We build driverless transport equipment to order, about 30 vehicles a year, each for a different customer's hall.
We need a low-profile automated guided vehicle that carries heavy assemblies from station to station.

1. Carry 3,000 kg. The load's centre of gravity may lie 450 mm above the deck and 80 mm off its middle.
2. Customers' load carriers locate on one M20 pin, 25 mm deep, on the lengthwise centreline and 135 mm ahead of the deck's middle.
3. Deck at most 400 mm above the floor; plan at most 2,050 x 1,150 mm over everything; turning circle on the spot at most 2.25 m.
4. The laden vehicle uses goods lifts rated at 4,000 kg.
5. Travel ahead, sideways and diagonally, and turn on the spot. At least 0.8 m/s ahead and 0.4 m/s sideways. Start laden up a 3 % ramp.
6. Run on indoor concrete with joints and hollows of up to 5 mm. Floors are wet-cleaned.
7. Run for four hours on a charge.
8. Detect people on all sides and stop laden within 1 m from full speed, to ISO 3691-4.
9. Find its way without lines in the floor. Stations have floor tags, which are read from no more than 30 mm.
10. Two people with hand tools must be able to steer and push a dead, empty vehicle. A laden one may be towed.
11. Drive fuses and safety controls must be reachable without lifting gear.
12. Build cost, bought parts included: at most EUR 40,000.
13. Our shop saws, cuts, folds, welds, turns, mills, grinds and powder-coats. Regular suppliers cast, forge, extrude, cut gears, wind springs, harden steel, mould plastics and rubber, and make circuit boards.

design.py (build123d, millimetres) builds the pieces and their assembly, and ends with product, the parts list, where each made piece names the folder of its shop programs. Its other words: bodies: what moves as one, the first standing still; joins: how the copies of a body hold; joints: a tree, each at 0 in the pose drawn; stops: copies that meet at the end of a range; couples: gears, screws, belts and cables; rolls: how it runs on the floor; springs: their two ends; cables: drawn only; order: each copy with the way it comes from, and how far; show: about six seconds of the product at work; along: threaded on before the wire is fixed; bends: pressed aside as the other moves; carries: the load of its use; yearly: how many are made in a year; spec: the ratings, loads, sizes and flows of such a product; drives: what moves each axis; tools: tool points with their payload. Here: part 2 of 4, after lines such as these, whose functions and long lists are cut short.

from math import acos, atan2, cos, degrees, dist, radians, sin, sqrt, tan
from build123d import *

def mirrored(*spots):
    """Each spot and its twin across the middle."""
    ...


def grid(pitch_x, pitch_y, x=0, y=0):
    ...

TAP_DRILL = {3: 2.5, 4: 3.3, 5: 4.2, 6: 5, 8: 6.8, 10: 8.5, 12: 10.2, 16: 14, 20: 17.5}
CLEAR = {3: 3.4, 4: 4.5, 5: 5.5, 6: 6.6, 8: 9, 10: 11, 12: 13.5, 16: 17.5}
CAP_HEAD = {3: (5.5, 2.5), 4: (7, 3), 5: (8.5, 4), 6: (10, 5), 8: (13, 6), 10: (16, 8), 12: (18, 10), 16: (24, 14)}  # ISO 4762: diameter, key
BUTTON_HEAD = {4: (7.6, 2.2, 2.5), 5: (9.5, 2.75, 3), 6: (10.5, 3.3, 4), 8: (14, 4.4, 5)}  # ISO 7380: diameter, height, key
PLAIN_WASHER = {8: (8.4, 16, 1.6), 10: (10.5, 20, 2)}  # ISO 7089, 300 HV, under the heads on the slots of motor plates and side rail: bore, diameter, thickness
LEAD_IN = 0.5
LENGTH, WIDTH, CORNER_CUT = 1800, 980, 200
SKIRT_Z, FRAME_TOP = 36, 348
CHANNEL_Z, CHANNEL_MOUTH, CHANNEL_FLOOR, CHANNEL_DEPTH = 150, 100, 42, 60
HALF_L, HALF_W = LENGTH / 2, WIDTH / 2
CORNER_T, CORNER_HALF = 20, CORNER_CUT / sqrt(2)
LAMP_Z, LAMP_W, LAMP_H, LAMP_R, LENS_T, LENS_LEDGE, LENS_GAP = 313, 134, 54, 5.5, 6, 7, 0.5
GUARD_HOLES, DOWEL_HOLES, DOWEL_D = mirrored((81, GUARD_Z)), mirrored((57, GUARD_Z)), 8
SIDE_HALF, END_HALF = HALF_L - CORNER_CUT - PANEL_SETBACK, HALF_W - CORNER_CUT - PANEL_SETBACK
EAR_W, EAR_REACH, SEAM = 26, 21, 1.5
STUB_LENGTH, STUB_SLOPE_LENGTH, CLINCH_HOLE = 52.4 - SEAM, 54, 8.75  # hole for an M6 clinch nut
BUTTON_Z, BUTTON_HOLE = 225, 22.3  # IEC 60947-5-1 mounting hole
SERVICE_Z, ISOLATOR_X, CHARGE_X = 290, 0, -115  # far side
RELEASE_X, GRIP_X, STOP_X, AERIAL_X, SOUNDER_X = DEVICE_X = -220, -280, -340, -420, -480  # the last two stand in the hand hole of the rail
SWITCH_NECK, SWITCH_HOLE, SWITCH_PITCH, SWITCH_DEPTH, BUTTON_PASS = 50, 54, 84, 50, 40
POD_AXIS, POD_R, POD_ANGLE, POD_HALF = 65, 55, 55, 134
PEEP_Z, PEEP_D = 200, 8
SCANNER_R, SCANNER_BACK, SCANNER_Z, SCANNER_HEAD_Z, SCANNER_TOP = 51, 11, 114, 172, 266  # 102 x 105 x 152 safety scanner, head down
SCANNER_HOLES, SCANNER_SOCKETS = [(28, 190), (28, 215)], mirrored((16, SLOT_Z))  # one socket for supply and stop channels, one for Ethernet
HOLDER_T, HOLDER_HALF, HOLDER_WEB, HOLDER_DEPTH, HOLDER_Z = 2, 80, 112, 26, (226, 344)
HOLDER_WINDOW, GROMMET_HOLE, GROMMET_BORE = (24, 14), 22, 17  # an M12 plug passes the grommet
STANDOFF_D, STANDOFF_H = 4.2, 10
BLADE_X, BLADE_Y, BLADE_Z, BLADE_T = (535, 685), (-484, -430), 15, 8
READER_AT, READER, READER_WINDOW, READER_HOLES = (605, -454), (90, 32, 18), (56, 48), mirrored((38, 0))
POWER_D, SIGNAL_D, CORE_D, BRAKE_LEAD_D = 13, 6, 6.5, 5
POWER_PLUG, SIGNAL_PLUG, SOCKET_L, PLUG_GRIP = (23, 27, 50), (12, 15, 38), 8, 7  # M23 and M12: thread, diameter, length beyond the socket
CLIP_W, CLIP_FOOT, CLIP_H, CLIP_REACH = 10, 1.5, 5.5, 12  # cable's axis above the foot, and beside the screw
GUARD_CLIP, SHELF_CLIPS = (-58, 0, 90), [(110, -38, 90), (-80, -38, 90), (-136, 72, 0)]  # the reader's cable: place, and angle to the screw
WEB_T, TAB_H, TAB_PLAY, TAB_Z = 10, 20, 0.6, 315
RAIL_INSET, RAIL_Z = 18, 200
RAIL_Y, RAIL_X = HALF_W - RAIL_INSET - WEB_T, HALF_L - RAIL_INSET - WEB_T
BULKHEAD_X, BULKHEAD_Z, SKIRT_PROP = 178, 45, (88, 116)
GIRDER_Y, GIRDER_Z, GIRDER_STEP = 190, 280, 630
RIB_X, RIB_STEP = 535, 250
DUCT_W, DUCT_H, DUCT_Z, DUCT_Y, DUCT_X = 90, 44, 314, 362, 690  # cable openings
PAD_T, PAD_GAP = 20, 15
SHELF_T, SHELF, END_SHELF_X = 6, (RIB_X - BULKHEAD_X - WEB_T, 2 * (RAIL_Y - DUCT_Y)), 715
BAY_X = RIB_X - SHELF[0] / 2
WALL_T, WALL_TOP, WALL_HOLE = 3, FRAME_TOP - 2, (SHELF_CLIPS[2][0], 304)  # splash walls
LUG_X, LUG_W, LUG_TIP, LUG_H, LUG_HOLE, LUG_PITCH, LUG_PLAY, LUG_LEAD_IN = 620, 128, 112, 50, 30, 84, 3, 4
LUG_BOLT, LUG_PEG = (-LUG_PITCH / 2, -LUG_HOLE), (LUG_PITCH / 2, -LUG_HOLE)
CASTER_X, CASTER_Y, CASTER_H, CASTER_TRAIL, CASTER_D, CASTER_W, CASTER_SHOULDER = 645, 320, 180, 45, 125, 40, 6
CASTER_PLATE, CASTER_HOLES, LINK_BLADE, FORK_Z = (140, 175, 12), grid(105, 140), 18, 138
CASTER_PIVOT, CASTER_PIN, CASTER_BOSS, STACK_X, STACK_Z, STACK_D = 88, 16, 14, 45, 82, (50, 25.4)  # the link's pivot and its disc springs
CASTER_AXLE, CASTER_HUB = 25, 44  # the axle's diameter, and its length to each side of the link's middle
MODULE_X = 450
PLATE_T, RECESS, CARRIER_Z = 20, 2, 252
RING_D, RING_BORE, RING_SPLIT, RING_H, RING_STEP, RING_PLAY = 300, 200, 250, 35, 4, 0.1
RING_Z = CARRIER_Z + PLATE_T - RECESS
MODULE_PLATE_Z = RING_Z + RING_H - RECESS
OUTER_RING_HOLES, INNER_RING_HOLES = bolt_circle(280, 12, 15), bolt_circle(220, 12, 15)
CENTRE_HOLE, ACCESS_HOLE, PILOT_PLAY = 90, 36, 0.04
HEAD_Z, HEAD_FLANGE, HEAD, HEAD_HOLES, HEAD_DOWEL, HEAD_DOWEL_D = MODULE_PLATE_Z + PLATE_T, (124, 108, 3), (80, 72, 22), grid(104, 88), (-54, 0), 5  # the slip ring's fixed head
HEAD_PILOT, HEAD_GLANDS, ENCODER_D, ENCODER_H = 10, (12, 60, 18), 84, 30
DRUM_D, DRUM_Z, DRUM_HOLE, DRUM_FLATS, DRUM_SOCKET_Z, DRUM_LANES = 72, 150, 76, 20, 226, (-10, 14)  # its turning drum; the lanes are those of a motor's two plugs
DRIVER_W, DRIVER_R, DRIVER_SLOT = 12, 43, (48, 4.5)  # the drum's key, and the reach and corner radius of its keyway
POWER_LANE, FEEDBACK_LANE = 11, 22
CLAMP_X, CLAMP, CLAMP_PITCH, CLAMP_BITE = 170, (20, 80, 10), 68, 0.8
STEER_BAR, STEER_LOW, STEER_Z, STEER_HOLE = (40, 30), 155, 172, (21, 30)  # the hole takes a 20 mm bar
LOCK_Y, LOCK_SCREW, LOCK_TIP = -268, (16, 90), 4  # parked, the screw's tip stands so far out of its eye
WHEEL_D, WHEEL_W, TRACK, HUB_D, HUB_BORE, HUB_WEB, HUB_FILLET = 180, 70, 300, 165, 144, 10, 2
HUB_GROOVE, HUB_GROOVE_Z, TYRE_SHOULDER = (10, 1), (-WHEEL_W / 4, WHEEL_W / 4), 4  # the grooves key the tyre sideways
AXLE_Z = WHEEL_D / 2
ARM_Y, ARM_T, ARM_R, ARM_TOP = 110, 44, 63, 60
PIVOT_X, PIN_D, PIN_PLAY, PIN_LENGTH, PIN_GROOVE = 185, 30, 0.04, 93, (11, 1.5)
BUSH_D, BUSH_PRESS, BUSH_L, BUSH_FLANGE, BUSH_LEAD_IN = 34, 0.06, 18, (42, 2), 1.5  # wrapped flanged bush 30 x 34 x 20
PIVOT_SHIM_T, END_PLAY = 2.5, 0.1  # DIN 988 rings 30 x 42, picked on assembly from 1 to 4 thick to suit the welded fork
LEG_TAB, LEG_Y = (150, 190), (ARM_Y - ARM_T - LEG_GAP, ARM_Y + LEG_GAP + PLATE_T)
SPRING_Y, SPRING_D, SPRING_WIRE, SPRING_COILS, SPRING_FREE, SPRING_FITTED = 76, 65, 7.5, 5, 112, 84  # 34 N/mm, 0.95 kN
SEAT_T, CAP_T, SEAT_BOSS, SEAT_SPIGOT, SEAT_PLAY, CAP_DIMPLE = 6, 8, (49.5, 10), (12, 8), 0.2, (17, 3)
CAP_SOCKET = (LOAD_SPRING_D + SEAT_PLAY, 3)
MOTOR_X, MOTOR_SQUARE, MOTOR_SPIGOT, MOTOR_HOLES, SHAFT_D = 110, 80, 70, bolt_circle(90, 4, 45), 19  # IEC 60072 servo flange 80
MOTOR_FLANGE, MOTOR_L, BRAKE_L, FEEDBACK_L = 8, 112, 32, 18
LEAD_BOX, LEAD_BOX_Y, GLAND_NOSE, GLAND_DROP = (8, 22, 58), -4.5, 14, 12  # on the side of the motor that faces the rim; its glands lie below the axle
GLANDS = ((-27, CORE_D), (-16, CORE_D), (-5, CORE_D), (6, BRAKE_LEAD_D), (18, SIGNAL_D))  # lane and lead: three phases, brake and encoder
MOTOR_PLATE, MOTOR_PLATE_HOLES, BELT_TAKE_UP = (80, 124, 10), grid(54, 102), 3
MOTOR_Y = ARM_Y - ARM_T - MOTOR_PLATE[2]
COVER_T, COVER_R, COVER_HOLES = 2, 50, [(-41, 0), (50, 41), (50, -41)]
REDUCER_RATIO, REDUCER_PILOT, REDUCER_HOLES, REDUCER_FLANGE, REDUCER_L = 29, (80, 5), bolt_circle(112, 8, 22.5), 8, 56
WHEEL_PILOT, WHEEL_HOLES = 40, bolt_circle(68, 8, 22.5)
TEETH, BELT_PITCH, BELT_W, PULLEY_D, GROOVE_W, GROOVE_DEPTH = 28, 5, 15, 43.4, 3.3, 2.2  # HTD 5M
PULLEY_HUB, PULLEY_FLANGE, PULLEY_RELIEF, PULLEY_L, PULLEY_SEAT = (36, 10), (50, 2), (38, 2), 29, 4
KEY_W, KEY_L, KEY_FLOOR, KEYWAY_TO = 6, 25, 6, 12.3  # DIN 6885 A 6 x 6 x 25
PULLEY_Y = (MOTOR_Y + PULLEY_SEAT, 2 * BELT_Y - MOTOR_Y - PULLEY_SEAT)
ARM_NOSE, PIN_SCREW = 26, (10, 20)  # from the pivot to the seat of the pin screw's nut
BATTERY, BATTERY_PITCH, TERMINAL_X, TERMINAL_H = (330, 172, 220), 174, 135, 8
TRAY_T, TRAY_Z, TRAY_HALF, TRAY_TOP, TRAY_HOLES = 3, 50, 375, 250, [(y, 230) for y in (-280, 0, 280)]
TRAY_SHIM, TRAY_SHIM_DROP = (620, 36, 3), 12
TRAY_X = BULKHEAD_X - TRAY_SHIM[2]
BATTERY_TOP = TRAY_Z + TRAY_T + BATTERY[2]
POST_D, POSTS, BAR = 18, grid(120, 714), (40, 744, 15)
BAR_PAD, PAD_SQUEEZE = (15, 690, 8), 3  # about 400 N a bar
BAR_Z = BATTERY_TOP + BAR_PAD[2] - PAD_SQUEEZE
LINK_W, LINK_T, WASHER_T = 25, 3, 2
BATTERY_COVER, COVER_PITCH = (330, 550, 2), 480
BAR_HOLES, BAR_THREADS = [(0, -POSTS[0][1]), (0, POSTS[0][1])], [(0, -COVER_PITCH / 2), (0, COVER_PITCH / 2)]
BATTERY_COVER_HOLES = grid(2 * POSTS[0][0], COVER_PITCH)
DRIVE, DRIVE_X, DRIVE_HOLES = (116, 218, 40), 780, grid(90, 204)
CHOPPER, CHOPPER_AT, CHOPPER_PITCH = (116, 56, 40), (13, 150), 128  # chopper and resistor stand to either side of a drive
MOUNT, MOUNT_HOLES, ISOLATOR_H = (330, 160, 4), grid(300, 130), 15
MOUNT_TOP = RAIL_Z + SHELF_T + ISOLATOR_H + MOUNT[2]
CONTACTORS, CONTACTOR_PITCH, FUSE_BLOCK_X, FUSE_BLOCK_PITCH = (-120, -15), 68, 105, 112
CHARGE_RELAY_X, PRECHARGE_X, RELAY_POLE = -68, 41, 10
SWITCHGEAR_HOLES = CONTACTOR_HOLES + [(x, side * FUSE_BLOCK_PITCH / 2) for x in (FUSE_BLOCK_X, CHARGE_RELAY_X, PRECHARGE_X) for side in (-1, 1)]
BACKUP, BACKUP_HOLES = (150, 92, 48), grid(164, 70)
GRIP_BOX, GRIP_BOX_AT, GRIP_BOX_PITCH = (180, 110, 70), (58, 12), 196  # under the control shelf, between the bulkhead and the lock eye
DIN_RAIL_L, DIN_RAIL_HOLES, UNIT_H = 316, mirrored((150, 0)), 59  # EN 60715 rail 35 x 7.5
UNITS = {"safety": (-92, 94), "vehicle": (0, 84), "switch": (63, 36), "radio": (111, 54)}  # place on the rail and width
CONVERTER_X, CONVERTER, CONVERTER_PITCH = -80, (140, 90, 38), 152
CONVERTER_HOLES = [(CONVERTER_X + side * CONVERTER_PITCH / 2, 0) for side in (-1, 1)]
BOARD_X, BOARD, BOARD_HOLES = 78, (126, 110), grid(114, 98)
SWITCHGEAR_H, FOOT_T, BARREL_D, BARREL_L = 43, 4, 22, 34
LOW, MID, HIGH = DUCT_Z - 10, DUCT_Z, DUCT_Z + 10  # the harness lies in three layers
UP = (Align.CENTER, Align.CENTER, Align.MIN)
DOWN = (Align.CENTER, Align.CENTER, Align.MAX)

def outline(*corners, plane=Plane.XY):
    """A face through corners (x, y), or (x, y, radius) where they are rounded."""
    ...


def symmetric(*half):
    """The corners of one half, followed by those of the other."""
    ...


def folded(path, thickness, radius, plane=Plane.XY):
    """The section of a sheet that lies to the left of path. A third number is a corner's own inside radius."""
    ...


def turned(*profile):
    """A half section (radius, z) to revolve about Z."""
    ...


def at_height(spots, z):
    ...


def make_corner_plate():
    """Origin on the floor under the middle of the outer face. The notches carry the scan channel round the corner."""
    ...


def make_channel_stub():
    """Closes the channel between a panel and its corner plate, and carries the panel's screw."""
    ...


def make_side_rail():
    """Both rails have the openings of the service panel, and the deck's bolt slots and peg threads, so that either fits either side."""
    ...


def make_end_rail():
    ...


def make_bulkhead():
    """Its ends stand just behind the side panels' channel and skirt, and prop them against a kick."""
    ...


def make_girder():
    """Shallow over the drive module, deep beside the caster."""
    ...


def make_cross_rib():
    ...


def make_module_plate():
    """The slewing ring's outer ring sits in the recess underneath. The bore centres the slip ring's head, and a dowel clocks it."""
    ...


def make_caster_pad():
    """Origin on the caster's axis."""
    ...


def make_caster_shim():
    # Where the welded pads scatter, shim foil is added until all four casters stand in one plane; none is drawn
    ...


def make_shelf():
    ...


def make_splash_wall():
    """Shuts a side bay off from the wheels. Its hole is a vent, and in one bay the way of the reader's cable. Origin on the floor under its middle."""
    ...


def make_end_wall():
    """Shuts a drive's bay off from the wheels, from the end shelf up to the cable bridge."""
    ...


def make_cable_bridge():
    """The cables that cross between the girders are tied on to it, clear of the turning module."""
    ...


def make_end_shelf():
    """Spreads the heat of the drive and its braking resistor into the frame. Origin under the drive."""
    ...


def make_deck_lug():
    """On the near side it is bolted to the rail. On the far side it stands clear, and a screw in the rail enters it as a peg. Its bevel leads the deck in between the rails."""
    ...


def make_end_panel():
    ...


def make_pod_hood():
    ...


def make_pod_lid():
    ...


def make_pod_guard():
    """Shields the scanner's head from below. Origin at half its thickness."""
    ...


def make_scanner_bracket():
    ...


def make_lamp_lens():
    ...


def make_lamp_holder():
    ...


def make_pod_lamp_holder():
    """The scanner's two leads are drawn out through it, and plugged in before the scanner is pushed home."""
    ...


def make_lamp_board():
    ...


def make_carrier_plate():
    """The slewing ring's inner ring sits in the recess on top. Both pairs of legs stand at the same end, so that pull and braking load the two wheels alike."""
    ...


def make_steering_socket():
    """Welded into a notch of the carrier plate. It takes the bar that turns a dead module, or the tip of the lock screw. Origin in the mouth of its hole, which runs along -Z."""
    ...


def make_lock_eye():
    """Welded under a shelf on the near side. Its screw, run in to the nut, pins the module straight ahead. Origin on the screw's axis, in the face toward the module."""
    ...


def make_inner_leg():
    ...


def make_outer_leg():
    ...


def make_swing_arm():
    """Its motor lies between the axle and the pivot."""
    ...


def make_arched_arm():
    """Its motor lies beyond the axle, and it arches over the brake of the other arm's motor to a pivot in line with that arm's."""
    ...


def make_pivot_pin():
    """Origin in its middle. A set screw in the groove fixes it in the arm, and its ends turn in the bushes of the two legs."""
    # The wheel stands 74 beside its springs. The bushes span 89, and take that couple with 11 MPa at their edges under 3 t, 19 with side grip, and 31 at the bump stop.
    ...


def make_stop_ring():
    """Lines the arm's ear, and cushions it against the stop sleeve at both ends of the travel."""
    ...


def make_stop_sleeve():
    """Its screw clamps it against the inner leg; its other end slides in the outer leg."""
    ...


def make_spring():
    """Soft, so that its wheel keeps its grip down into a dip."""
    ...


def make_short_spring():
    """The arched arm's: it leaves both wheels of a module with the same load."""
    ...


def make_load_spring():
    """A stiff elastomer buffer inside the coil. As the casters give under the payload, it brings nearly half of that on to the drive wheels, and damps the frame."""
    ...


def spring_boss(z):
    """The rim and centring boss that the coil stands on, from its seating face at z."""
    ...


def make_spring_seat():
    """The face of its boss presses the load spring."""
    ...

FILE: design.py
def make_spring_cap():
    """The preload screw stands in its dimple, and sets the wheel's share of the empty weight. The load spring is bonded into its socket."""
    with BuildPart() as cap:
        revolve(turned((0, CAP_DIMPLE[1]), (CAP_DIMPLE[0] / 2, CAP_DIMPLE[1]), (CAP_DIMPLE[0] / 2, 0), (SPRING_D / 2, 0), *spring_boss(CAP_T)), Axis.Z)
        with Locations((0, 0, CAP_T + SEAT_BOSS[1])):
            Hole(CAP_SOCKET[0] / 2, CAP_SOCKET[1])
    return cap.part


def make_motor_plate():
    """It slides on its slots to tension the belt. Origin on the motor's face."""
    with BuildPart() as plate:
        with BuildSketch():
            RectangleRounded(MOTOR_PLATE[0] + 6, MOTOR_PLATE[1], 6)
            with Locations(*MOTOR_PLATE_HOLES):
                SlotCenterToCenter(BELT_TAKE_UP, CLEAR[8], mode=Mode.SUBTRACT)
        extrude(amount=-MOTOR_PLATE[2])
        CounterSinkHole(MOTOR_SPIGOT / 2, MOTOR_SPIGOT / 2 + LEAD_IN, counter_sink_angle=90)
        with Locations(*MOTOR_HOLES):
            Hole(6 / 2)
    return plate.part


def make_belt_cover():
    end = MOTOR_X - MOTOR_PLATE[0] / 2 - 3 - BELT_TAKE_UP
    with BuildPart() as cover:
        extrude(outline((-COVER_R, -COVER_R, COVER_R - 1), (end, -COVER_R, 4), (end, COVER_R, 4), (-COVER_R, COVER_R, COVER_R - 1)), COVER_T)
        with Locations(*COVER_HOLES):
            Hole(CLEAR[4] / 2)
    return cover.part


def make_pulley():
    """The two pulleys of a belt face each other, so that each flange guides one edge."""
    # The HTD groove is one arc, without its tip radii
    hub, flange, bore = PULLEY_HUB[1], PULLEY_HUB[1] + PULLEY_FLANGE[1], SHAFT_D / 2
    relief, teeth = PULLEY_RELIEF[0] / 2, flange + PULLEY_RELIEF[1]
    with BuildPart() as pulley:
        revolve(turned((bore, LEAD_IN), (bore + LEAD_IN, 0), (PULLEY_HUB[0] / 2 - LEAD_IN, 0), (PULLEY_HUB[0] / 2, LEAD_IN), (PULLEY_HUB[0] / 2, hub), (PULLEY_FLANGE[0] / 2, hub),
                       (PULLEY_FLANGE[0] / 2, flange), (relief, flange), (relief, teeth), (PULLEY_D / 2, teeth), (PULLEY_D / 2, PULLEY_L), (bore, PULLEY_L)), Axis.Z)
        with BuildSketch(Plane.XY.offset(teeth)), PolarLocations(PULLEY_D / 2, TEETH):
            SlotOverall(2 * GROOVE_DEPTH, GROOVE_W)
        extrude(amount=PULLEY_L - teeth, mode=Mode.SUBTRACT)
        Box(KEYWAY_TO, KEY_W, PULLEY_L, align=(Align.MIN, Align.CENTER, Align.MIN), mode=Mode.SUBTRACT)
        with Locations(Pos(bore, 0, hub / 2) * Rot(0, 90, 0)):
            Cylinder(5 / 2, bore, align=UP, mode=Mode.SUBTRACT)
    return pulley.part


HUB_SEAT = ARM_Y + REDUCER_L - TRACK / 2


def hub_grooves():
    """The corners of the rim's two grooves, upward."""
    rim, (width, depth) = HUB_D / 2, HUB_GROOVE
    return [corner for z in HUB_GROOVE_Z for corner in ((rim, z - width / 2), (rim - depth, z - width / 2), (rim - depth, z + width / 2), (rim, z + width / 2))]


def make_wheel_hub():
    """Origin in the middle of the tread; the reducer lies in the deep side. The rim is grooved, knurled and primed, so that the tyre is keyed to it as well as bonded."""
    side, rim, bore, pilot, web = WHEEL_W / 2, HUB_D / 2, HUB_BORE / 2, WHEEL_PILOT / 2, HUB_SEAT + HUB_WEB
    with BuildPart() as hub:
        revolve(turned((pilot, HUB_SEAT + LEAD_IN), (pilot + LEAD_IN, HUB_SEAT), (bore, HUB_SEAT, HUB_FILLET), (bore, 1 - side), (bore + 1, -side), (rim, -side), *hub_grooves(), (rim, side),
                       (bore + 1, side), (bore, side - 1), (bore, web, HUB_FILLET), (pilot, web)), Axis.Z)
        with Locations(*WHEEL_HOLES):
            Hole(CLEAR[8] / 2)
    return hub.part


def make_tyre():
    """Moulded on to the hub over size; the tread is then turned true to the hub's bore, within 0.1."""
    side = WHEEL_W / 2
    with BuildPart() as tyre:
        revolve(turned((HUB_D / 2, -side), (WHEEL_D / 2, -side, TYRE_SHOULDER), (WHEEL_D / 2, side, TYRE_SHOULDER), (HUB_D / 2, side), *reversed(hub_grooves())), Axis.Z)
    return tyre.part


def make_cable_clamp():
    """One half; two grip the cables of a module. Origin in the parting face."""
    with BuildPart() as clamp:
        with BuildSketch():
            RectangleRounded(*CLAMP[:2], 3)
        extrude(amount=-CLAMP[2])
        with Locations(Plane.YZ):
            for size, lanes in ((POWER_D, mirrored((POWER_LANE, 0))), (SIGNAL_D, [(0, 0), *mirrored((FEEDBACK_LANE, 0))])):
                with Locations(*lanes):
                    Hole((size - CLAMP_BITE) / 2)
        with Locations((0, -CLAMP_PITCH / 2), (0, CLAMP_PITCH / 2)):
            Hole(CLEAR[5] / 2)
    return clamp.part


# Battery bay and mounting plates

def make_battery_tray():
    """Origin on the floor under its middle; it hangs between the bulkheads."""
    with BuildPart() as tray:
        extrude(folded([(-TRAY_X, TRAY_TOP), (-TRAY_X, TRAY_Z), (TRAY_X, TRAY_Z), (TRAY_X, TRAY_TOP)], TRAY_T, TRAY_T, Plane.XZ), TRAY_HALF, both=True)
        with Locations(*POSTS):
            Hole(CLEAR[8] / 2)
        with Locations(Plane.YZ), Locations(*TRAY_HOLES):
            Hole(CLEAR[8] / 2)
    return tray.part


def make_tray_shim():
    """Chosen to fill the gap to the bulkhead, and dropped over the loose screws. Origin at their height."""
    with BuildPart() as shim:
        with BuildSketch():
            with Locations((0, TRAY_SHIM[1] / 2 - TRAY_SHIM_DROP)):
                RectangleRounded(*TRAY_SHIM[:2], 4)
            with Locations(*[(y, -TRAY_SHIM_DROP) for y, _ in TRAY_HOLES]):
                SlotCenterToCenter(2 * TRAY_SHIM_DROP, CLEAR[10], 90, mode=Mode.SUBTRACT)
        extrude(amount=TRAY_SHIM[2])
    return shim.part


POST_L, POST_THREAD = BAR_Z - TRAY_Z - TRAY_T, (18, 23)  # depth of thread and of drill


def make_battery_post():
    with BuildPart() as post:
        Cylinder(POST_D / 2, POST_L, align=UP)
        chamfer(post.edges().filter_by(GeomType.CIRCLE), LEAD_IN)
        with Locations(Pos(0, 0, POST_L), Rot(180, 0, 0)):
            CounterBoreHole(TAP_DRILL[8] / 2, 8 / 2, *POST_THREAD)
    return post.part


def make_battery_bar():
    with BuildPart() as bar:
        with BuildSketch():
            RectangleRounded(*BAR[:2], 8)
        extrude(amount=BAR[2])
        for size, spots in ((CLEAR[8], BAR_HOLES), (4, BAR_THREADS)):
            with Locations(*spots):
                Hole(size / 2)
    return bar.part


def make_battery_pad():
    """Squeezed between a bar and the batteries, it holds them down."""
    with BuildPart() as pad:
        Box(*BAR_PAD, align=UP)
    return pad.part


def make_battery_cover():
    """Keeps dropped tools and the crossing cables off the terminals."""
    with BuildPart() as cover:
        with BuildSketch():
            RectangleRounded(*BATTERY_COVER[:2], 8)
        extrude(amount=BATTERY_COVER[2])
        with Locations(*BATTERY_COVER_HOLES):
            Hole(CLEAR[5] / 2)
    return cover.part


def make_battery_link():
    with BuildPart() as link:
        with BuildSketch():
            SlotCenterToCenter(BATTERY_PITCH, LINK_W, 90)
        extrude(amount=LINK_T)
        with Locations((0, -BATTERY_PITCH / 2), (0, BATTERY_PITCH / 2)):
            Hole(CLEAR[8] / 2)
    return link.part


STANDOFF_HOLES = [(BOARD_X + x, y) for x, y in BOARD_HOLES]


def mounting_plate(holes):
    with BuildPart() as plate:
        with BuildSketch():
            RectangleRounded(*MOUNT[:2], 6)
        extrude(amount=-MOUNT[2])
        for size, spots in ((CLEAR[6], MOUNT_HOLES), *holes):
            with Locations(*spots):
                Hole(size / 2)
    return plate.part


def make_power_plate():
    return mounting_plate([(4, SWITCHGEAR_HOLES)])


def make_backup_plate():
    return mounting_plate([(4, BACKUP_HOLES)])


def make_control_plate():
    return mounting_plate([(4, DIN_RAIL_HOLES)])


def make_supply_plate():
    return mounting_plate([(4, CONVERTER_HOLES), (STANDOFF_D, STANDOFF_HOLES)])



def key_socket(across, top, depth):
    with BuildPart() as socket:
        with BuildSketch(Plane.XY.offset(top)):
            RegularPolygon(across / 2, 6, major_radius=False)
        extrude(amount=-depth)
    return socket.part


def shank(size, length):
    tip = min(0.6, 0.12 * size)
    return [(0, -length), (size / 2 - tip, -length), (size / 2, tip - length), (size / 2, 0)]


def cap_screw(size, length):
    head, key = CAP_HEAD[size]
    with BuildPart() as screw:
        revolve(turned(*shank(size, length), (head / 2, 0), (head / 2, 0.9 * size), (head / 2 - 0.1 * size, size), (0, size)), Axis.Z)
        add(key_socket(key, size, 0.55 * size), mode=Mode.SUBTRACT)
    return screw.part


def button_screw(size, length):
    head, high, key = BUTTON_HEAD[size]
    with BuildPart() as screw:
        revolve(turned(*shank(size, length), (head / 2, 0), (head / 2, 0.5 * high, 0.3 * high), (0.62 * key, high), (0, high)), Axis.Z)
        add(key_socket(key, high, 0.6 * high), mode=Mode.SUBTRACT)
    return screw.part


def set_screw(size, length):
    with BuildPart() as screw:
        revolve(turned(*shank(size, length), (0, 0)), Axis.Z)
        add(key_socket(size / 2, 0, 0.39 * length), mode=Mode.SUBTRACT)
    return screw.part


def hex_screw(size, length, across, high):
    with BuildPart() as screw:
        revolve(turned(*shank(size, length), (0, 0)), Axis.Z)
        with BuildSketch():
            RegularPolygon(across / 2, 6, major_radius=False)
        extrude(amount=high)
    return screw.part


def hex_nut(size, across, high):
    with BuildPart() as nut:
        with BuildSketch():
            RegularPolygon(across / 2, 6, major_radius=False)
        extrude(amount=high)
        Hole(size / 2)
    return nut.part


def round_part(bore, *steps):
    """Steps of (diameter, from z, to z) round a bore."""
    with BuildPart() as part:
        revolve(turned((bore / 2, steps[0][1]), *[(size / 2, z) for size, *ends in steps for z in ends], (bore / 2, steps[-1][2])), Axis.Z)
    return part.part


def make_dowel():
    with BuildPart() as dowel:
        Cylinder(DOWEL_D / 2, 20, align=UP)
        chamfer(dowel.edges().filter_by(GeomType.CIRCLE), 0.8)
        Hole(DOWEL_D / 2 - 1.5)
        Box(DOWEL_D, 1, 20, align=(Align.MIN, Align.CENTER, Align.MIN), mode=Mode.SUBTRACT)
    return dowel.part


def make_pivot_bush():
    """Origin under the flange."""
    return round_part(PIN_D, (BUSH_D + BUSH_PRESS, -BUSH_L, 0), (BUSH_FLANGE[0], 0, BUSH_FLANGE[1]))


def make_signal_clip():
    """The cable runs along Y above the origin."""
    with BuildPart() as clip:
        Box(CLIP_REACH + CLIP_W / 2, CLIP_W, CLIP_FOOT, align=(Align.MIN, Align.CENTER, Align.MIN))
        with Locations(Pos(0, 0, CLIP_H) * Rot(90, 0, 0)):
            Cylinder(CLIP_H - 0.2, CLIP_W)
            Hole(SIGNAL_D / 2)
        with Locations((CLIP_REACH, 0)):
            Hole(CLEAR[4] / 2)
    return clip.part


def round_plug(thread, size, length):
    """A keyed plug with its coupling nut; origin in the socket's face."""
    with BuildPart() as plug:
        revolve(turned((0, 0), (thread / 2, 0), (thread / 2, -PLUG_GRIP), (size / 2, -PLUG_GRIP), (size / 2, 8), (size / 2 - 1, 8), (size / 2 - 1, length - 10), (size / 3, length), (0, length)), Axis.Z)
    return plug.part


def make_key():
    with BuildPart() as key:
        with BuildSketch(Plane.YZ.offset(KEY_FLOOR)):
            SlotOverall(KEY_L, KEY_W, 90)
        extrude(amount=KEY_W)
    return key.part


KEY_Z = 2 + KEY_L / 2  # from the end of a pulley's hub
TAPPED = 14


def make_motor():
    """Origin in the flange face, the shaft along +Z. Its five flying leads leave a flat box on its side by glands."""
    with BuildPart() as motor:
        with BuildSketch():
            RectangleRounded(MOTOR_SQUARE, MOTOR_SQUARE, 5)
        extrude(amount=-MOTOR_L)
        with Locations(*at_height(grid(MOTOR_SQUARE, MOTOR_SQUARE), -MOTOR_FLANGE)):
            Box(32, 32, MOTOR_L, align=DOWN, mode=Mode.SUBTRACT)
        Cylinder(MOTOR_SPIGOT / 2 - 0.02, 3, align=UP)
        with Locations(*MOTOR_HOLES):
            Hole(CLEAR[6] / 2)
        with Locations((-(MOTOR_SQUARE + LEAD_BOX[0]) / 2, -GLAND_DROP, LEAD_BOX_Y - MOTOR_Y)):
            Box(*LEAD_BOX)
        for lane, size in GLANDS:
            with Locations((-MOTOR_SQUARE / 2, -GLAND_DROP, lane - MOTOR_Y)):
                Cylinder(size / 2 + 1.5, GLAND_NOSE, rotation=(0, -90, 0), align=UP)
        revolve(turned((0, 3), (12.1, 3), (12.1, -20), (21, -20), (21, 12 - MOTOR_L), (6.1, 12 - MOTOR_L), (6.1, -MOTOR_L), (0, -MOTOR_L)), Axis.Z, mode=Mode.SUBTRACT)
    return motor.part


def make_motor_rotor():
    with BuildPart() as rotor:
        add(round_part(0, (12, -MOTOR_L - BRAKE_L - 10, 12.2 - MOTOR_L), (41, 12.2 - MOTOR_L, -20.2), (24, -20.2, PULLEY_SEAT), (SHAFT_D, PULLEY_SEAT, 35)))
        add(Pos(0, 0, PULLEY_SEAT + KEY_Z) * make_key(), mode=Mode.SUBTRACT)
    return rotor.part


def make_motor_brake():
    return round_part(12.4, (70, -MOTOR_L - BRAKE_L, -MOTOR_L - 10), (62, -MOTOR_L - 10, -MOTOR_L - 7), (72, -MOTOR_L - 7, -MOTOR_L))


FEEDBACK_Z = -MOTOR_L - BRAKE_L - FEEDBACK_L / 2


def make_motor_encoder():
    with BuildPart() as encoder:
        with Locations((0, 0, FEEDBACK_Z)):
            Cylinder(29, FEEDBACK_L)
        with Locations((0, 0, -MOTOR_L - BRAKE_L)):
            Cylinder(6.2, 11, align=DOWN, mode=Mode.SUBTRACT)
    return encoder.part


def make_reducer_case():
    """Origin in the face that bears on the arm."""
    pilot, deep = REDUCER_PILOT[0] / 2 - 0.02, REDUCER_PILOT[1]
    with BuildPart() as case:
        revolve(turned((12.1, -deep), (pilot, -deep), (pilot, 0), (ARM_R, 0), (ARM_R, REDUCER_FLANGE), (49, REDUCER_FLANGE), (49, 48), (38, 48), (38, 42), (42, 42), (42, 20), (12.1, 20)), Axis.Z)
        with Locations(*REDUCER_HOLES):
            Hole(CLEAR[6] / 2)
    return case.part


def make_reducer_output():
    with BuildPart() as output:
        add(round_part(0, (83.8, 20.2, 41.8), (75.8, 41.8, 48.4), (92, 48.4, REDUCER_L), (WHEEL_PILOT - 0.04, REDUCER_L, REDUCER_L + 8)))
        Cylinder(12.1, 34.2, align=UP, mode=Mode.SUBTRACT)
        with Locations(*at_height(WHEEL_HOLES, REDUCER_L)):
            Hole(8 / 2, 12)
    return output.part


def make_reducer_input():
    seat = PULLEY_Y[1] - ARM_Y
    with BuildPart() as shaft:
        add(round_part(0, (SHAFT_D, seat - PULLEY_L, seat), (24, seat, 34)))
        add(Pos(0, 0, seat - KEY_Z) * make_key(), mode=Mode.SUBTRACT)
    return shaft.part


def make_belt():
    # Its teeth are left off
    with BuildPart() as belt:
        with BuildSketch(), Locations((MOTOR_X / 2, 0)):
            SlotCenterToCenter(MOTOR_X, PULLEY_D + 3.4)
            SlotCenterToCenter(MOTOR_X, PULLEY_D, mode=Mode.SUBTRACT)
        extrude(amount=BELT_W / 2, both=True)
    return belt.part


RING_THREAD = 22


def make_inner_ring():
    split, top, race = RING_SPLIT / 2, RING_H - RING_STEP, RING_H / 2
    with BuildPart() as ring:
        revolve(turned((RING_BORE / 2, 0), (split - 1, 0), (split - 1, race - 6), (split + 5, race), (split - 1, race + 6), (split - 1, top), (RING_BORE / 2, top)), Axis.Z)
        with Locations(*INNER_RING_HOLES):
            Cylinder(10 / 2, RING_THREAD, align=UP, mode=Mode.SUBTRACT)
    return ring.part


def make_outer_ring():
    split, race = RING_SPLIT / 2, RING_H / 2
    with BuildPart() as ring:
        revolve(turned((RING_D / 2, RING_STEP), (RING_D / 2, RING_H), (split + 1, RING_H), (split + 1, race + 4.1), (split + 5.1, race), (split + 1, race - 4.1), (split + 1, RING_STEP)), Axis.Z)
        with Locations(*at_height(OUTER_RING_HOLES, RING_H)):
            Hole(10 / 2, RING_THREAD)
    return ring.part


DRUM_TOP, JOURNAL, COLLAR = HEAD_Z - HEAD_PILOT - ENCODER_H, (40, 18), (62, 24)  # the drum's journal and the collar that it hangs by: diameter and top
DRUM_SOCKETS = [(side * (DRUM_FLATS + SOCKET_L), side * lane, plug[0]) for side in (1, -1) for lane, plug in zip(DRUM_LANES, (POWER_PLUG, SIGNAL_PLUG))]


def make_slip_ring_head():
    """Origin under its flange. Five leads go out through its glands to the drive."""
    with BuildPart() as head:
        with BuildSketch():
            RectangleRounded(*HEAD_FLANGE[:2], 10)
        extrude(amount=HEAD_FLANGE[2])
        with BuildSketch():
            RectangleRounded(*HEAD[:2], 6)
        extrude(amount=HEAD[2])
        with Locations(((HEAD[0] + HEAD_GLANDS[0]) / 2, 0)):
            Box(*HEAD_GLANDS, align=UP)
        pilot = (CENTRE_HOLE - PILOT_PLAY) / 2
        revolve(turned((0, -HEAD_PILOT), (pilot - 1, -HEAD_PILOT), (pilot, 1 - HEAD_PILOT), (pilot, 0), (0, 0)), Axis.Z)
        for size, spots in ((CLEAR[5], HEAD_HOLES), (HEAD_DOWEL_D + PILOT_PLAY, [HEAD_DOWEL])):
            with Locations(*spots):
                Hole(size / 2)
    return head.part


def make_angle_encoder():
    """Built into the slip ring under its head, with the drum's bearing; origin in its lower face."""
    with BuildPart() as encoder:
        add(round_part(JOURNAL[0] + 0.1, (ENCODER_D, 0, ENCODER_H)))
        with Locations((0, 0, JOURNAL[1] - 0.1)):
            Cylinder(COLLAR[0] / 2 + 1, ENCODER_H, align=UP, mode=Mode.SUBTRACT)
    return encoder.part


def make_slip_ring_drum():
    """Origin on the floor. It turns with the carrier by its pointed key; each motor's two sockets stand on a flat, within its diameter."""
    key, low = (DRIVER_W - PILOT_PLAY) / 2, CARRIER_Z - 6
    with BuildPart() as drum:
        revolve(turned((0, DRUM_Z), (DRUM_D / 2 - 2, DRUM_Z), (DRUM_D / 2, DRUM_Z + 2), (DRUM_D / 2, DRUM_TOP - 0.1), (0, DRUM_TOP - 0.1)), Axis.Z)
        with Locations((0, 0, DRUM_TOP)):
            add(round_part(0, (JOURNAL[0], -0.1, JOURNAL[1]), (COLLAR[0], JOURNAL[1], COLLAR[1])))
        with Locations(*at_height(mirrored((DRUM_FLATS + DRUM_D / 2, 0)), DRUM_SOCKET_Z)):
            Box(DRUM_D, DRUM_D, POWER_PLUG[1] + 9, mode=Mode.SUBTRACT)
        for x, y, thread in DRUM_SOCKETS:
            with Locations((x / 2, y, DRUM_SOCKET_Z)):
                Cylinder(thread / 2, abs(x), rotation=(0, 90, 0))
        extrude(outline(*symmetric((key - 3, low), (key, CARRIER_Z), (key, RING_Z + 4)), plane=Plane.YZ), DRIVER_R)
    return drum.part


def make_caster_plate():
    """Origin on the floor under the swivel."""
    with BuildPart() as plate:
        with BuildSketch(Plane.XY.offset(CASTER_H)):
            RectangleRounded(*CASTER_PLATE[:2], 10)
        extrude(amount=-CASTER_PLATE[2])
        add(round_part(0, (30, 146, 157), (112, 157, CASTER_H - CASTER_PLATE[2])))
        with Locations(*CASTER_HOLES):
            Hole(CLEAR[12] / 2)
    return plate.part


def make_caster_fork():
    """A turntable with a nose, under which two cheeks hold the link's pivot."""
    axle, nose, cheek = CASTER_D / 2, CASTER_PIVOT + CASTER_BOSS, LINK_BLADE / 2 + 0.1
    with BuildPart() as fork:
        add(round_part(0, (112, FORK_Z, 156.9)))
        with BuildSketch(Plane.XY.offset(FORK_Z)), Locations((nose / 2, 0)):
            RectangleRounded(nose, STACK_D[0] + 4, 6)
        extrude(amount=12)
        for side in (-1, 1):
            extrude(outline((CASTER_PIVOT - CASTER_BOSS, axle - CASTER_BOSS, CASTER_BOSS - 1), (nose, axle - CASTER_BOSS, CASTER_BOSS - 1), (nose, FORK_Z), (CASTER_PIVOT - CASTER_BOSS, FORK_Z),
                            plane=Plane.XZ.offset(side * cheek)), side * 10)
        with Locations((CASTER_PIVOT, 0, axle)):
            Cylinder(CASTER_PIN / 2, 2 * cheek, rotation=(90, 0, 0))
        add(round_part(0, (30.2, 145.9, 157)), mode=Mode.SUBTRACT)
    return fork.part

def make_caster_link():
    """Carries the axle of the two wheels, and the seat of the disc springs ahead of them."""
    axle, tail, nose = CASTER_D / 2, -CASTER_TRAIL - 24, CASTER_PIVOT + CASTER_BOSS
    with BuildPart() as link:
        extrude(outline((tail, axle - 24, 20), (STACK_X, axle - 24), (nose, axle - CASTER_BOSS, 10), (nose, axle + CASTER_BOSS, 10), (STACK_X + STACK_D[0] / 2, STACK_Z), (tail, STACK_Z, 20), plane=Plane.XZ),
                LINK_BLADE / 2, both=True)
        with Locations((STACK_X, 0, STACK_Z)):
            Cylinder(STACK_D[0] / 2, 8, align=DOWN)
            Cylinder(STACK_D[1] / 2 - 0.5, 15, align=UP)
        with Locations(Plane.XZ), Locations((-CASTER_TRAIL, axle)):
            add(round_part(0, (32, -CASTER_HUB - 4, -CASTER_HUB), (CASTER_AXLE, -CASTER_HUB, CASTER_HUB), (32, CASTER_HUB, CASTER_HUB + 4)))
        with Locations(Plane.XZ), Locations((CASTER_PIVOT, axle)):
            Hole((CASTER_PIN + 0.1) / 2)
    return link.part


def make_caster_spring():
    return round_part(STACK_D[1], (STACK_D[0], 0, FORK_Z - STACK_Z))


def make_caster_wheel():
    """Origin in the middle of the link. The two wheels of a caster turn separately, so that they roll round as it swivels."""
    rim, bore, boss = CASTER_D / 2, (CASTER_AXLE + 0.1) / 2, LINK_BLADE / 2 + 0.1
    inner = LINK_BLADE / 2 + 1
    side = inner + CASTER_W
    with BuildPart() as wheel:
        revolve(turned((bore, CASTER_HUB - 0.1), (48, CASTER_HUB - 0.1), (50, side), (rim, side, CASTER_SHOULDER), (rim, inner, CASTER_SHOULDER), (22, inner), (22, boss), (bore, boss)), Axis.Z)
    return wheel.part


def make_scanner():
    with BuildPart() as scanner:
        extrude(outline(*symmetric((SCANNER_R, SCANNER_BACK, 4), (SCANNER_R, POD_AXIS + SCANNER_R, SCANNER_R - 1)), plane=Plane.XY.offset(SCANNER_HEAD_Z)), SCANNER_TOP - SCANNER_HEAD_Z)
        with Locations(*[Pos(x, SCANNER_BACK, z) * Rot(90, 0, 0) for x, z in SCANNER_SOCKETS]):
            Cylinder(SIGNAL_PLUG[0] / 2, SOCKET_L, align=UP)
        for side in (-1, 1):
            with Locations(*[Pos(side * SCANNER_R, y, z) * Rot(0, side * 90, 0) for y, z in SCANNER_HOLES]):
                Hole(5 / 2, 9)
    return scanner.part


def make_scanner_head():
    with BuildPart() as head:
        revolve(turned((0, SCANNER_Z), (46, SCANNER_Z, 2), (46, SCANNER_Z + 12), (47.5, SCANNER_Z + 14), (47.5, SCANNER_Z + 22), (41, SCANNER_HEAD_Z - 6), (41, SCANNER_HEAD_Z), (0, SCANNER_HEAD_Z)), Axis.Z)
    return head.part


def make_light_guide():
    with BuildPart() as guide:
        revolve(turned((0, -3), (PEEP_D / 2 - 0.1, -3), (PEEP_D / 2 - 0.1, 0), (6, 0), (6, 2.5, 2), (0, 2.5)), Axis.Z)
    return guide.part


def panel_device(*head):
    """A 22 mm device with a moulded-in lead; head is its half section before the panel."""
    with BuildPart() as device:
        revolve(turned((0, -BARREL_L), (9.5, -BARREL_L), (9.5, -14), (BARREL_D / 2, -14), (BARREL_D / 2, 0), *head), Axis.Z)
    return device.part


def make_stop_button():
    return panel_device((15, 0), (15, 10), (10, 10), (10, 16), (20, 16), (20, 27, 8), (0, 27))


def make_start_button():
    return panel_device((15, 0), (15, 4, 2), (11, 4), (11, 3), (0, 3))


def make_release_switch():
    with BuildPart() as switch:
        add(panel_device((15, 0), (15, 12, 2), (0, 12)))
        with Locations((0, 0, 12)):
            Box(2, 9, 10, align=DOWN, mode=Mode.SUBTRACT)
    return switch.part


def make_grip_socket():
    """Under its cap is the M12 socket of the hold-to-run grip, which lies in its box under the control shelf."""
    return panel_device((15, 0), (15, 3), (9, 3), (9, 14, 2), (0, 14))


def make_sounder():
    return panel_device((20, 0), (20, 12, 3), (5, 12), (5, 6), (0, 6))


def make_aerial():
    return panel_device((26, 0), (24, 16, 10), (0, 16))


STUDS = grid(34, 2 * (LOW - SERVICE_Z))


def flanged_switch(studs):
    """Origin on the inside of the rail; its neck ends flush with the panel."""
    with BuildPart() as switch:
        with BuildSketch():
            RectangleRounded(SWITCH_PITCH + 16, 68, 6)
        extrude(amount=6 - SWITCH_DEPTH)
        Cylinder(SWITCH_NECK / 2, HALF_W - RAIL_Y, align=UP)
        with Locations(*at_height(studs, -SWITCH_DEPTH)):
            Cylinder(9, 6, align=UP)
        with Locations(*mirrored((SWITCH_PITCH / 2, 0))):
            Hole(6 / 2, TAPPED)
    return switch.part


def make_isolator():
    with BuildPart() as isolator:
        add(flanged_switch(STUDS[:2]))
        with BuildSketch(Plane.XY.offset(HALF_W - RAIL_Y)):
            SlotOverall(44, 12, 90)
        extrude(amount=14)
    return isolator.part


def make_charge_socket():
    with BuildPart() as socket:
        add(flanged_switch(STUDS))
        with Locations(*at_height(mirrored((10, 0)), HALF_W - RAIL_Y)):
            Hole(6, 22)
    return socket.part


def flanged_unit(body, flange, holes, screw, terminals=()):
    """A case on a foot flange; terminals are (x, y, length, width) on its top, within its height."""
    with BuildPart() as unit:
        with BuildSketch():
            RectangleRounded(*flange, 3)
        extrude(amount=FOOT_T)
        with BuildSketch():
            RectangleRounded(*body[:2], 4)
        extrude(amount=body[2] - 6)
        for x, y, *size in terminals:
            with Locations((x, y)):
                Box(*size, body[2], align=UP)
        with Locations(*holes):
            Hole(CLEAR[screw] / 2)
    return unit.part


MOTOR_PORT, SUPPLY_PORTS, SIGNAL_PORT = -35, ((10, 62), (10, 80)), (-25, 46)  # on a drive's top


def make_drive():
    terminals = [(MOTOR_PORT, 0, 18, 62), *[(x, side * y, 15, 15) for x, y in (*SUPPLY_PORTS, SIGNAL_PORT) for side in (-1, 1)]]
    return flanged_unit((DRIVE[0], DRIVE[1] - 30, DRIVE[2]), DRIVE[:2], DRIVE_HOLES, 5, terminals)


CHOPPER_PORTS, RESISTOR_PORT = ((-3, -13), (-3, 13)), (32, 0)  # on the chopper's top; the resistor has only the last
THERMAL_PORT, FAULT_PORT = (15, 0), (-38, 0)  # the first joins the resistor's thermal switch to the chopper's fault contact; their loop leaves by the second


def beside_drive(ports):
    return flanged_unit(CHOPPER, (CHOPPER_PITCH + 12, CHOPPER[1]), mirrored((CHOPPER_PITCH / 2, 0)), 5, [(x, y, 15, 15) for x, y in ports])


def make_brake_chopper():
    return beside_drive([*CHOPPER_PORTS, RESISTOR_PORT, THERMAL_PORT, FAULT_PORT])


def make_brake_resistor():
    return beside_drive([RESISTOR_PORT, THERMAL_PORT])


CONTACT_X = 14


def make_contactor():
    terminals = [(-CONTACT_X, 0, 16, 16), (CONTACT_X, 0, 16, 16), (0, -15, 9, 20), (-CONTACT_X, 16, 8, 8), (CONTACT_X, 16, 8, 8)]
    return flanged_unit((54, 54, SWITCHGEAR_H), (54, CONTACTOR_PITCH + 12), [(0, -CONTACTOR_PITCH / 2), (0, CONTACTOR_PITCH / 2)], 4, terminals)


def make_fuse_block():
    holes = [(0, -FUSE_BLOCK_PITCH / 2), (0, FUSE_BLOCK_PITCH / 2)]
    return flanged_unit((70, 98, SWITCHGEAR_H), (70, FUSE_BLOCK_PITCH + 12), holes, 4, [(x, 0, 16, 90) for x in (-25, 0, 25)])


def make_relay():
    """The outside of both the charge relay and the precharge unit."""
    holes = [(0, -FUSE_BLOCK_PITCH / 2), (0, FUSE_BLOCK_PITCH / 2)]
    return flanged_unit((40, 98, SWITCHGEAR_H), (40, FUSE_BLOCK_PITCH + 12), holes, 4, [(x, 0, 12, 90) for x in (-RELAY_POLE, RELAY_POLE)])


BACKUP_STRIPS = (56, 26, -56)


def make_backup_battery():
    return flanged_unit(BACKUP, (2 * BACKUP_HOLES[0][0] + 12, BACKUP[1]), BACKUP_HOLES, 4, [(x, 0, 12, 84) for x in BACKUP_STRIPS])


def make_grip_box():
    """Keeps the hold-to-run grip, its coiled lead and a spare release key for a rescue. It hangs under a shelf with its lid down."""
    return flanged_unit(GRIP_BOX, (GRIP_BOX_PITCH + 12, GRIP_BOX[1]), mirrored((GRIP_BOX_PITCH / 2, 0)), 4, [(0, 0, GRIP_BOX[0] - 12, GRIP_BOX[1] - 12)])


CONVERTER_PORTS = ((-20, 30), (55, 34))


def make_converter():
    return flanged_unit(CONVERTER, (CONVERTER_PITCH + 12, CONVERTER[1]), mirrored((CONVERTER_PITCH / 2, 0)), 4, [(x, y, 18, 12) for x, y in CONVERTER_PORTS])


def make_din_rail():
    with BuildPart() as rail:
        extrude(outline(*symmetric((13.5, 0), (13.5, 6.5), (17.5, 6.5), (17.5, 7.5), (12.5, 7.5), (12.5, 1)), plane=Plane.YZ), DIN_RAIL_L / 2, both=True)
        with Locations(*DIN_RAIL_HOLES):
            Hole(CLEAR[4] / 2)
    return rail.part


STRIPS = {"safety": (-33, -11, 11, 33), "vehicle": (-22, 0, 22), "switch": (-9, 9), "radio": (-14, 14)}


def rail_unit(name):
    """Its latches snap over the rail's lips; plug-in terminal strips cross its top."""
    with BuildPart() as unit:
        extrude(outline(*symmetric((17.5, 7.5), (17.5, 6.5), (17, 6.5), (17, 6), (18, 4), (18.7, 4), (18.7, 20), (20.5, 20), (20.5, 4), (50, 4), (50, UNIT_H - 7, 5)), plane=Plane.YZ), UNITS[name][1] / 2, both=True)
        with Locations(*[(x, 0, UNIT_H) for x in STRIPS[name]]):
            Box(12, 88, 7, align=DOWN)
    return unit.part


LIP = (0.8, 1.5)  # behind the wall, on a grommet


def round_grommet(wall):
    return round_part(GROMMET_BORE, (GROMMET_HOLE + 2 * LIP[0], -wall - LIP[1], -wall), (GROMMET_HOLE, -wall, 0), (GROMMET_HOLE + 3, 0, 1.5))


def make_duct_bush():
    with BuildPart() as bush:
        with BuildSketch():
            SlotOverall(DUCT_W, DUCT_H)
        extrude(amount=-WEB_T)
        with BuildSketch():
            SlotOverall(DUCT_W + 6, DUCT_H + 6)
        extrude(amount=2)
        with BuildSketch(Plane.XY.offset(-WEB_T)):
            SlotOverall(DUCT_W + 2 * LIP[0], DUCT_H + 2 * LIP[0])
        extrude(amount=-LIP[1])
        with BuildSketch():
            SlotOverall(DUCT_W - 4, DUCT_H - 4)
        extrude(amount=2 * WEB_T, both=True, mode=Mode.SUBTRACT)
    return bush.part


def make_plate_isolator():
    with BuildPart() as isolator:
        add(round_part(0, (6, -SHELF_T, 0), (20, 0, ISOLATOR_H)))
        with Locations((0, 0, ISOLATOR_H)):
            Hole(6 / 2, 8)
    return isolator.part


def make_battery():
    with BuildPart() as battery:
        with BuildSketch():
            RectangleRounded(*BATTERY[:2], 8)
        extrude(amount=BATTERY[2])
        with Locations(*at_height(mirrored((TERMINAL_X, 0)), BATTERY[2])):
            Cylinder(11, TERMINAL_H, align=UP)
        with Locations(*at_height(mirrored((TERMINAL_X, 0)), BATTERY[2] + TERMINAL_H)):
            Hole(8 / 2, TAPPED)
    return battery.part


BLOCK, BLOCK_Y = (28, 44, 52), 40


def make_terminal_block():
    """The outside of both the terminal fuse and the shunt; origin on the battery's terminal."""
    with BuildPart() as block:
        with BuildSketch(), Locations((0, BLOCK_Y / 2)):
            SlotCenterToCenter(BLOCK_Y, LINK_W, 90)
        extrude(amount=LINK_T)
        with Locations((0, BLOCK_Y)):
            Box(*BLOCK, align=UP)
        Hole(CLEAR[8] / 2)
    return block.part


def make_reader():
    with BuildPart() as reader:
        with BuildSketch():
            RectangleRounded(*READER[:2], 5)
        extrude(amount=READER[2])
        with Locations(*READER_HOLES):
            Hole(CLEAR[4] / 2)
    return reader.part


# Places

def facing(x, y, z, way):
    """Z along way, Y up."""
    return Plane((x, y, z), Vector(0, 0, 1).cross(Vector(way)), way).location


def inward(unit, y, x=0, z=0):
    """In a wheel unit, from the axle, looking toward the middle of the module."""
    return unit * facing(x, y, AXLE_Z + z, (0, -1, 0))


def outward(unit, y, x=0, z=0):
    return unit * facing(x, y, AXLE_Z + z, (0, 1, 0))


def clipped(place, x, y, angle, under=False):
    return place * Pos(x, y) * Rot(0, 0, angle) * Rot(180 * under, 0, 0)


def spread(places, spots, z=0):
    return [place * Pos(x, y, z) for place in places for x, y in spots]


OVER = Rot(180, 0, 0)
SIGNS = ((1, 1), (-1, 1), (-1, -1), (1, -1))
ENDS = [Rot(0, 0, 0), Rot(0, 0, 180)]
CORNERS = [facing(i * (HALF_L - CORNER_CUT / 2), j * (HALF_W - CORNER_CUT / 2), 0, (i, j, 0)) for i, j in SIGNS]
POD_CORNERS = [CORNERS[3], CORNERS[1]]
PODS = [corner * Rot(-90, 0, 180) for corner in POD_CORNERS]
HOLDERS = [corner * Pos(0, 0, -CORNER_T) for corner in CORNERS]
LAMPS = [holder * Pos(0, LAMP_Z, STANDOFF_H - HOLDER_DEPTH) for holder in HOLDERS]
STUBS = [*[Plane((i * (SIDE_HALF + SEAM), j * (HALF_W - CHANNEL_DEPTH), CHANNEL_Z), (i, 0, 0), (0, j, 0)).location for i, j in SIGNS],
         *[Plane((i * (HALF_L - CHANNEL_DEPTH), j * (END_HALF + SEAM), CHANNEL_Z), (0, j, 0), (i, 0, 0)).location for i, j in SIGNS]]
BULKHEADS = [end * facing(BULKHEAD_X, 0, 0, (1, 0, 0)) for end in ENDS]
GIRDERS = [end * facing(0, y, 0, (0, -1, 0)) for end in ENDS for y in (GIRDER_Y + WEB_T, -GIRDER_Y)]
RIBS = [end * place for end in ENDS for place in (facing(RIB_X, 0, 0, (1, 0, 0)), facing(RIB_X + WEB_T, 0, 0, (-1, 0, 0)))]
DUCTS = [*spread(BULKHEADS, mirrored((DUCT_Y, DUCT_Z)), WEB_T), *spread(GIRDERS, [(DUCT_X, DUCT_Z)], WEB_T), *spread(RIBS, [(DUCT_Y, DUCT_Z)], WEB_T)]
LUGS = [facing(i * LUG_X, j * (RAIL_Y - WEB_T - LUG_PLAY * (j > 0)), FRAME_TOP, (0, j, 0)) for i, j in SIGNS]
DECK_SEATS = [facing(i * LUG_X, j * (RAIL_Y + WEB_T), FRAME_TOP, (0, j, 0)) * Pos(*(LUG_PEG if j > 0 else LUG_BOLT)) for i, j in SIGNS]
DECK_SCREWS = [*DECK_SEATS[:2], *[place * Pos(0, 0, PLAIN_WASHER[10][2]) for place in DECK_SEATS[2:]]]
CASTERS = [Pos(i * CASTER_X, j * CASTER_Y, 0) for i, j in SIGNS]
MODULES = [end * Pos(MODULE_X, 0, 0) for end in ENDS]
WHEEL_UNITS = [module * side for module in MODULES for side in ENDS]
PIVOTS = list(zip(WHEEL_UNITS, (1, -1, 1, -1)))  # each unit, and the way along its X to the pivot
LEGS = [[inward(unit, y) if side > 0 else outward(unit, y - PLATE_T) for unit, side in PIVOTS] for y in LEG_Y]
LOCKS = [facing(side * MODULE_X, LOCK_Y, STEER_Z, (0, -1, 0)) for side in (1, -1)]
NOSES = [unit * facing(side * PIVOT_X, ARM_Y - ARM_T / 2, AXLE_Z, (side, 0, 0)) for unit, side in PIVOTS]
MOTORS = [outward(unit, MOTOR_Y, MOTOR_X) for unit in WHEEL_UNITS]
PULLEYS = [place for unit in WHEEL_UNITS for place in (outward(unit, PULLEY_Y[0], MOTOR_X), inward(unit, PULLEY_Y[1]))]
DRIVES = [end * Pos(DRIVE_X, 0, RAIL_Z + SHELF_T) for end in ENDS]
CHOPPERS, RESISTORS = [[Pos(0, side * CHOPPER_AT[1]) * place * Pos(CHOPPER_AT[0], 0) for place in DRIVES] for side in (-1, 1)]
BAY_SIGNS = ((1, 1), (-1, -1), (1, -1), (-1, 1))
POWER, CONTROL, SUPPLY, RESCUE = BAYS = [Pos(i * BAY_X, j * DUCT_Y, MOUNT_TOP) for i, j in BAY_SIGNS]
WALLS = [facing(i * BAY_X, j * (DUCT_Y - (SHELF[1] - WALL_T) / 2), 0, (0, -i, 0)) * Pos(0, 0, -WALL_T / 2) for i, j in BAY_SIGNS]
BOARD_PLACE = SUPPLY * Pos(BOARD_X, 0, STANDOFF_H - MOUNT[2])
GRIP_BOX_PLACE = CONTROL * Pos(*GRIP_BOX_AT, RAIL_Z - MOUNT_TOP) * OVER
READER_PLACE = Pos(*READER_AT, BLADE_Z + BLADE_T)
DRUM_PLUGS = [[unit * facing(DRUM_FLATS + SOCKET_L, lane, DRUM_SOCKET_Z, (1, 0, 0)) for unit in WHEEL_UNITS] for lane in DRUM_LANES]
SCANNER_PLUGS = [place * OVER for place in spread(POD_CORNERS, SCANNER_SOCKETS, SCANNER_BACK - SOCKET_L)]
READER_CLIPS = [clipped(READER_PLACE, *GUARD_CLIP), *[clipped(SUPPLY * Pos(0, 0, RAIL_Z - MOUNT_TOP), *clip, under=True) for clip in SHELF_CLIPS]]
BATTERY_Y = [BATTERY_PITCH * (1.5 - k) for k in range(4)]
TERMINALS, TERMINAL_Z = mirrored(*[(TERMINAL_X, y) for y in BATTERY_Y]), BATTERY_TOP + TERMINAL_H
LINKS = [Pos((-1) ** k * -TERMINAL_X, y - BATTERY_PITCH / 2, TERMINAL_Z) for k, y in enumerate(BATTERY_Y[:3])]
FUSE, SHUNT = Pos(TERMINAL_X, BATTERY_Y[0], TERMINAL_Z), Pos(TERMINAL_X, BATTERY_Y[3], TERMINAL_Z) * ENDS[1]
FRONT_STOP, START = [end * facing(HALF_L, 0, BUTTON_Z, (1, 0, 0)) for end in ENDS]
RELEASE, GRIP, SIDE_STOP, AERIAL, SOUNDER = [facing(x, HALF_W, SERVICE_Z, (0, 1, 0)) for x in DEVICE_X]
ISOLATOR, CHARGE = [facing(x, RAIL_Y, SERVICE_Z, (0, 1, 0)) for x in (ISOLATOR_X, CHARGE_X)]

if __name__ == "__main__":
    corner_plate, stub, side_rail, end_rail, bulkhead, girder, rib = make_corner_plate(), make_channel_stub(), make_side_rail(), make_end_rail(), make_bulkhead(), make_girder(), make_cross_rib()
    module_plate, pad, shim, shelf, end_shelf, lug = make_module_plate(), make_caster_pad(), make_caster_shim(), make_shelf(), make_end_shelf(), make_deck_lug()
    splash_wall, end_wall, pod_holder, relay = make_splash_wall(), make_end_wall(), make_pod_lamp_holder(), make_relay()
    arched_arm, short_spring, load_spring = make_arched_arm(), make_short_spring(), make_load_spring()
    end_panel, hood, lid, guard, bracket = make_end_panel(), make_pod_hood(), make_pod_lid(), make_pod_guard(), make_scanner_bracket()
    lens, holder, lamp_board, scanner, scanner_head, guide = make_lamp_lens(), make_lamp_holder(), make_lamp_board(), make_scanner(), make_scanner_head(), make_light_guide()
    carrier, inner_leg, outer_leg, arm, bush, pin = make_carrier_plate(), make_inner_leg(), make_outer_leg(), make_swing_arm(), make_pivot_bush(), make_pivot_pin()
    stop_ring, spring, seat, cap, motor_plate, cover, pulley = make_stop_ring(), make_spring(), make_spring_seat(), make_spring_cap(), make_motor_plate(), make_belt_cover(), make_pulley()
    hub, tyre, clamp, belt, key, dowel = make_wheel_hub(), make_tyre(), make_cable_clamp(), make_belt(), make_key(), make_dowel()
    motor, rotor, brake, feedback = make_motor(), make_motor_rotor(), make_motor_brake(), make_motor_encoder()
    case, output, shaft, inner_ring, outer_ring = make_reducer_case(), make_reducer_output(), make_reducer_input(), make_inner_ring(), make_outer_ring()
    head, encoder, drum, head_dowel = make_slip_ring_head(), make_angle_encoder(), make_slip_ring_drum(), round_part(0, (HEAD_DOWEL_D, 0, 12))
    caster_plate, fork, caster_link, caster_spring, caster_wheel = make_caster_plate(), make_caster_fork(), make_caster_link(), make_caster_spring(), make_caster_wheel()
    battery, post, bar, bar_pad, link, block = make_battery(), make_battery_post(), make_battery_bar(), make_battery_pad(), make_battery_link(), make_terminal_block()
    drive, contactor, isolator, duct_bush, stop_button = make_drive(), make_contactor(), make_plate_isolator(), make_duct_bush(), make_stop_button()
    clinch, standoff = round_part(6, (CLINCH_HOLE, -0.9, 0), (11, 0, 4)), round_part(3, (STANDOFF_D, 0, STANDOFF_H))
    grommet, power_plug, signal_plug = round_grommet(HOLDER_T), round_plug(*POWER_PLUG), round_plug(*SIGNAL_PLUG)
    sleeve, pivot_shim, bridge = make_stop_sleeve(), round_part(PIN_D + 0.1, (BUSH_FLANGE[0], 0, PIVOT_SHIM_T)), make_cable_bridge()
    steering_socket, lock_eye, lock_screw, chopper, resistor = make_steering_socket(), make_lock_eye(), hex_screw(*LOCK_SCREW, 24, 10), make_brake_chopper(), make_brake_resistor()
    tray_shim, washer, clip = make_tray_shim(), round_part(8.4, (18, 0, WASHER_T)), make_signal_clip()
    lock_nut, pin_nut, panel_nut = hex_nut(16, 24, 8), hex_nut(10, 16, 5), hex_nut(BARREL_D, 27, 6)
    caps = {size: cap_screw(*size) for size in ((3, 6), (4, 5), (4, 6), (4, 8), (4, 25), (5, 10), (5, 12), (6, 10), (6, 16), (6, 20), (6, 30), (8, 20), (10, 25), (10, 35), (12, 25), (12, 50), (16, 90))}
    buttons = {size: button_screw(*size) for size in ((4, 8), (5, 10), (5, 30), (6, 12), (8, 16), (8, 25))}
    slot_washers = {size: round_part(bore, (outside, 0, thick)) for size, (bore, outside, thick) in PLAIN_WASHER.items()}
    grubs = {size: set_screw(*size) for size in ((5, 5), PIN_SCREW, (16, 40))}

    assembly = Compound(children=[
        *[place * bulkhead for place in BULKHEADS],  # Bulkhead
        *[place * girder for place in GIRDERS],  # Girder
        *[place * rib for place in RIBS],  # Cross rib
        *[module * Pos(0, 0, MODULE_PLATE_Z) * module_plate for module in MODULES],  # Module plate
        *[end * facing(0, RAIL_Y, 0, (0, 1, 0)) * side_rail for end in ENDS],  # Side rail
        *[end * facing(RAIL_X, 0, 0, (1, 0, 0)) * end_rail for end in ENDS],  # End rail
        *[Plane((i * CASTER_X, j * CASTER_Y, RAIL_Z + PAD_T / 2), (i, 0, 0), (0, 0, i * j)).location * pad for i, j in SIGNS],  # Caster pad
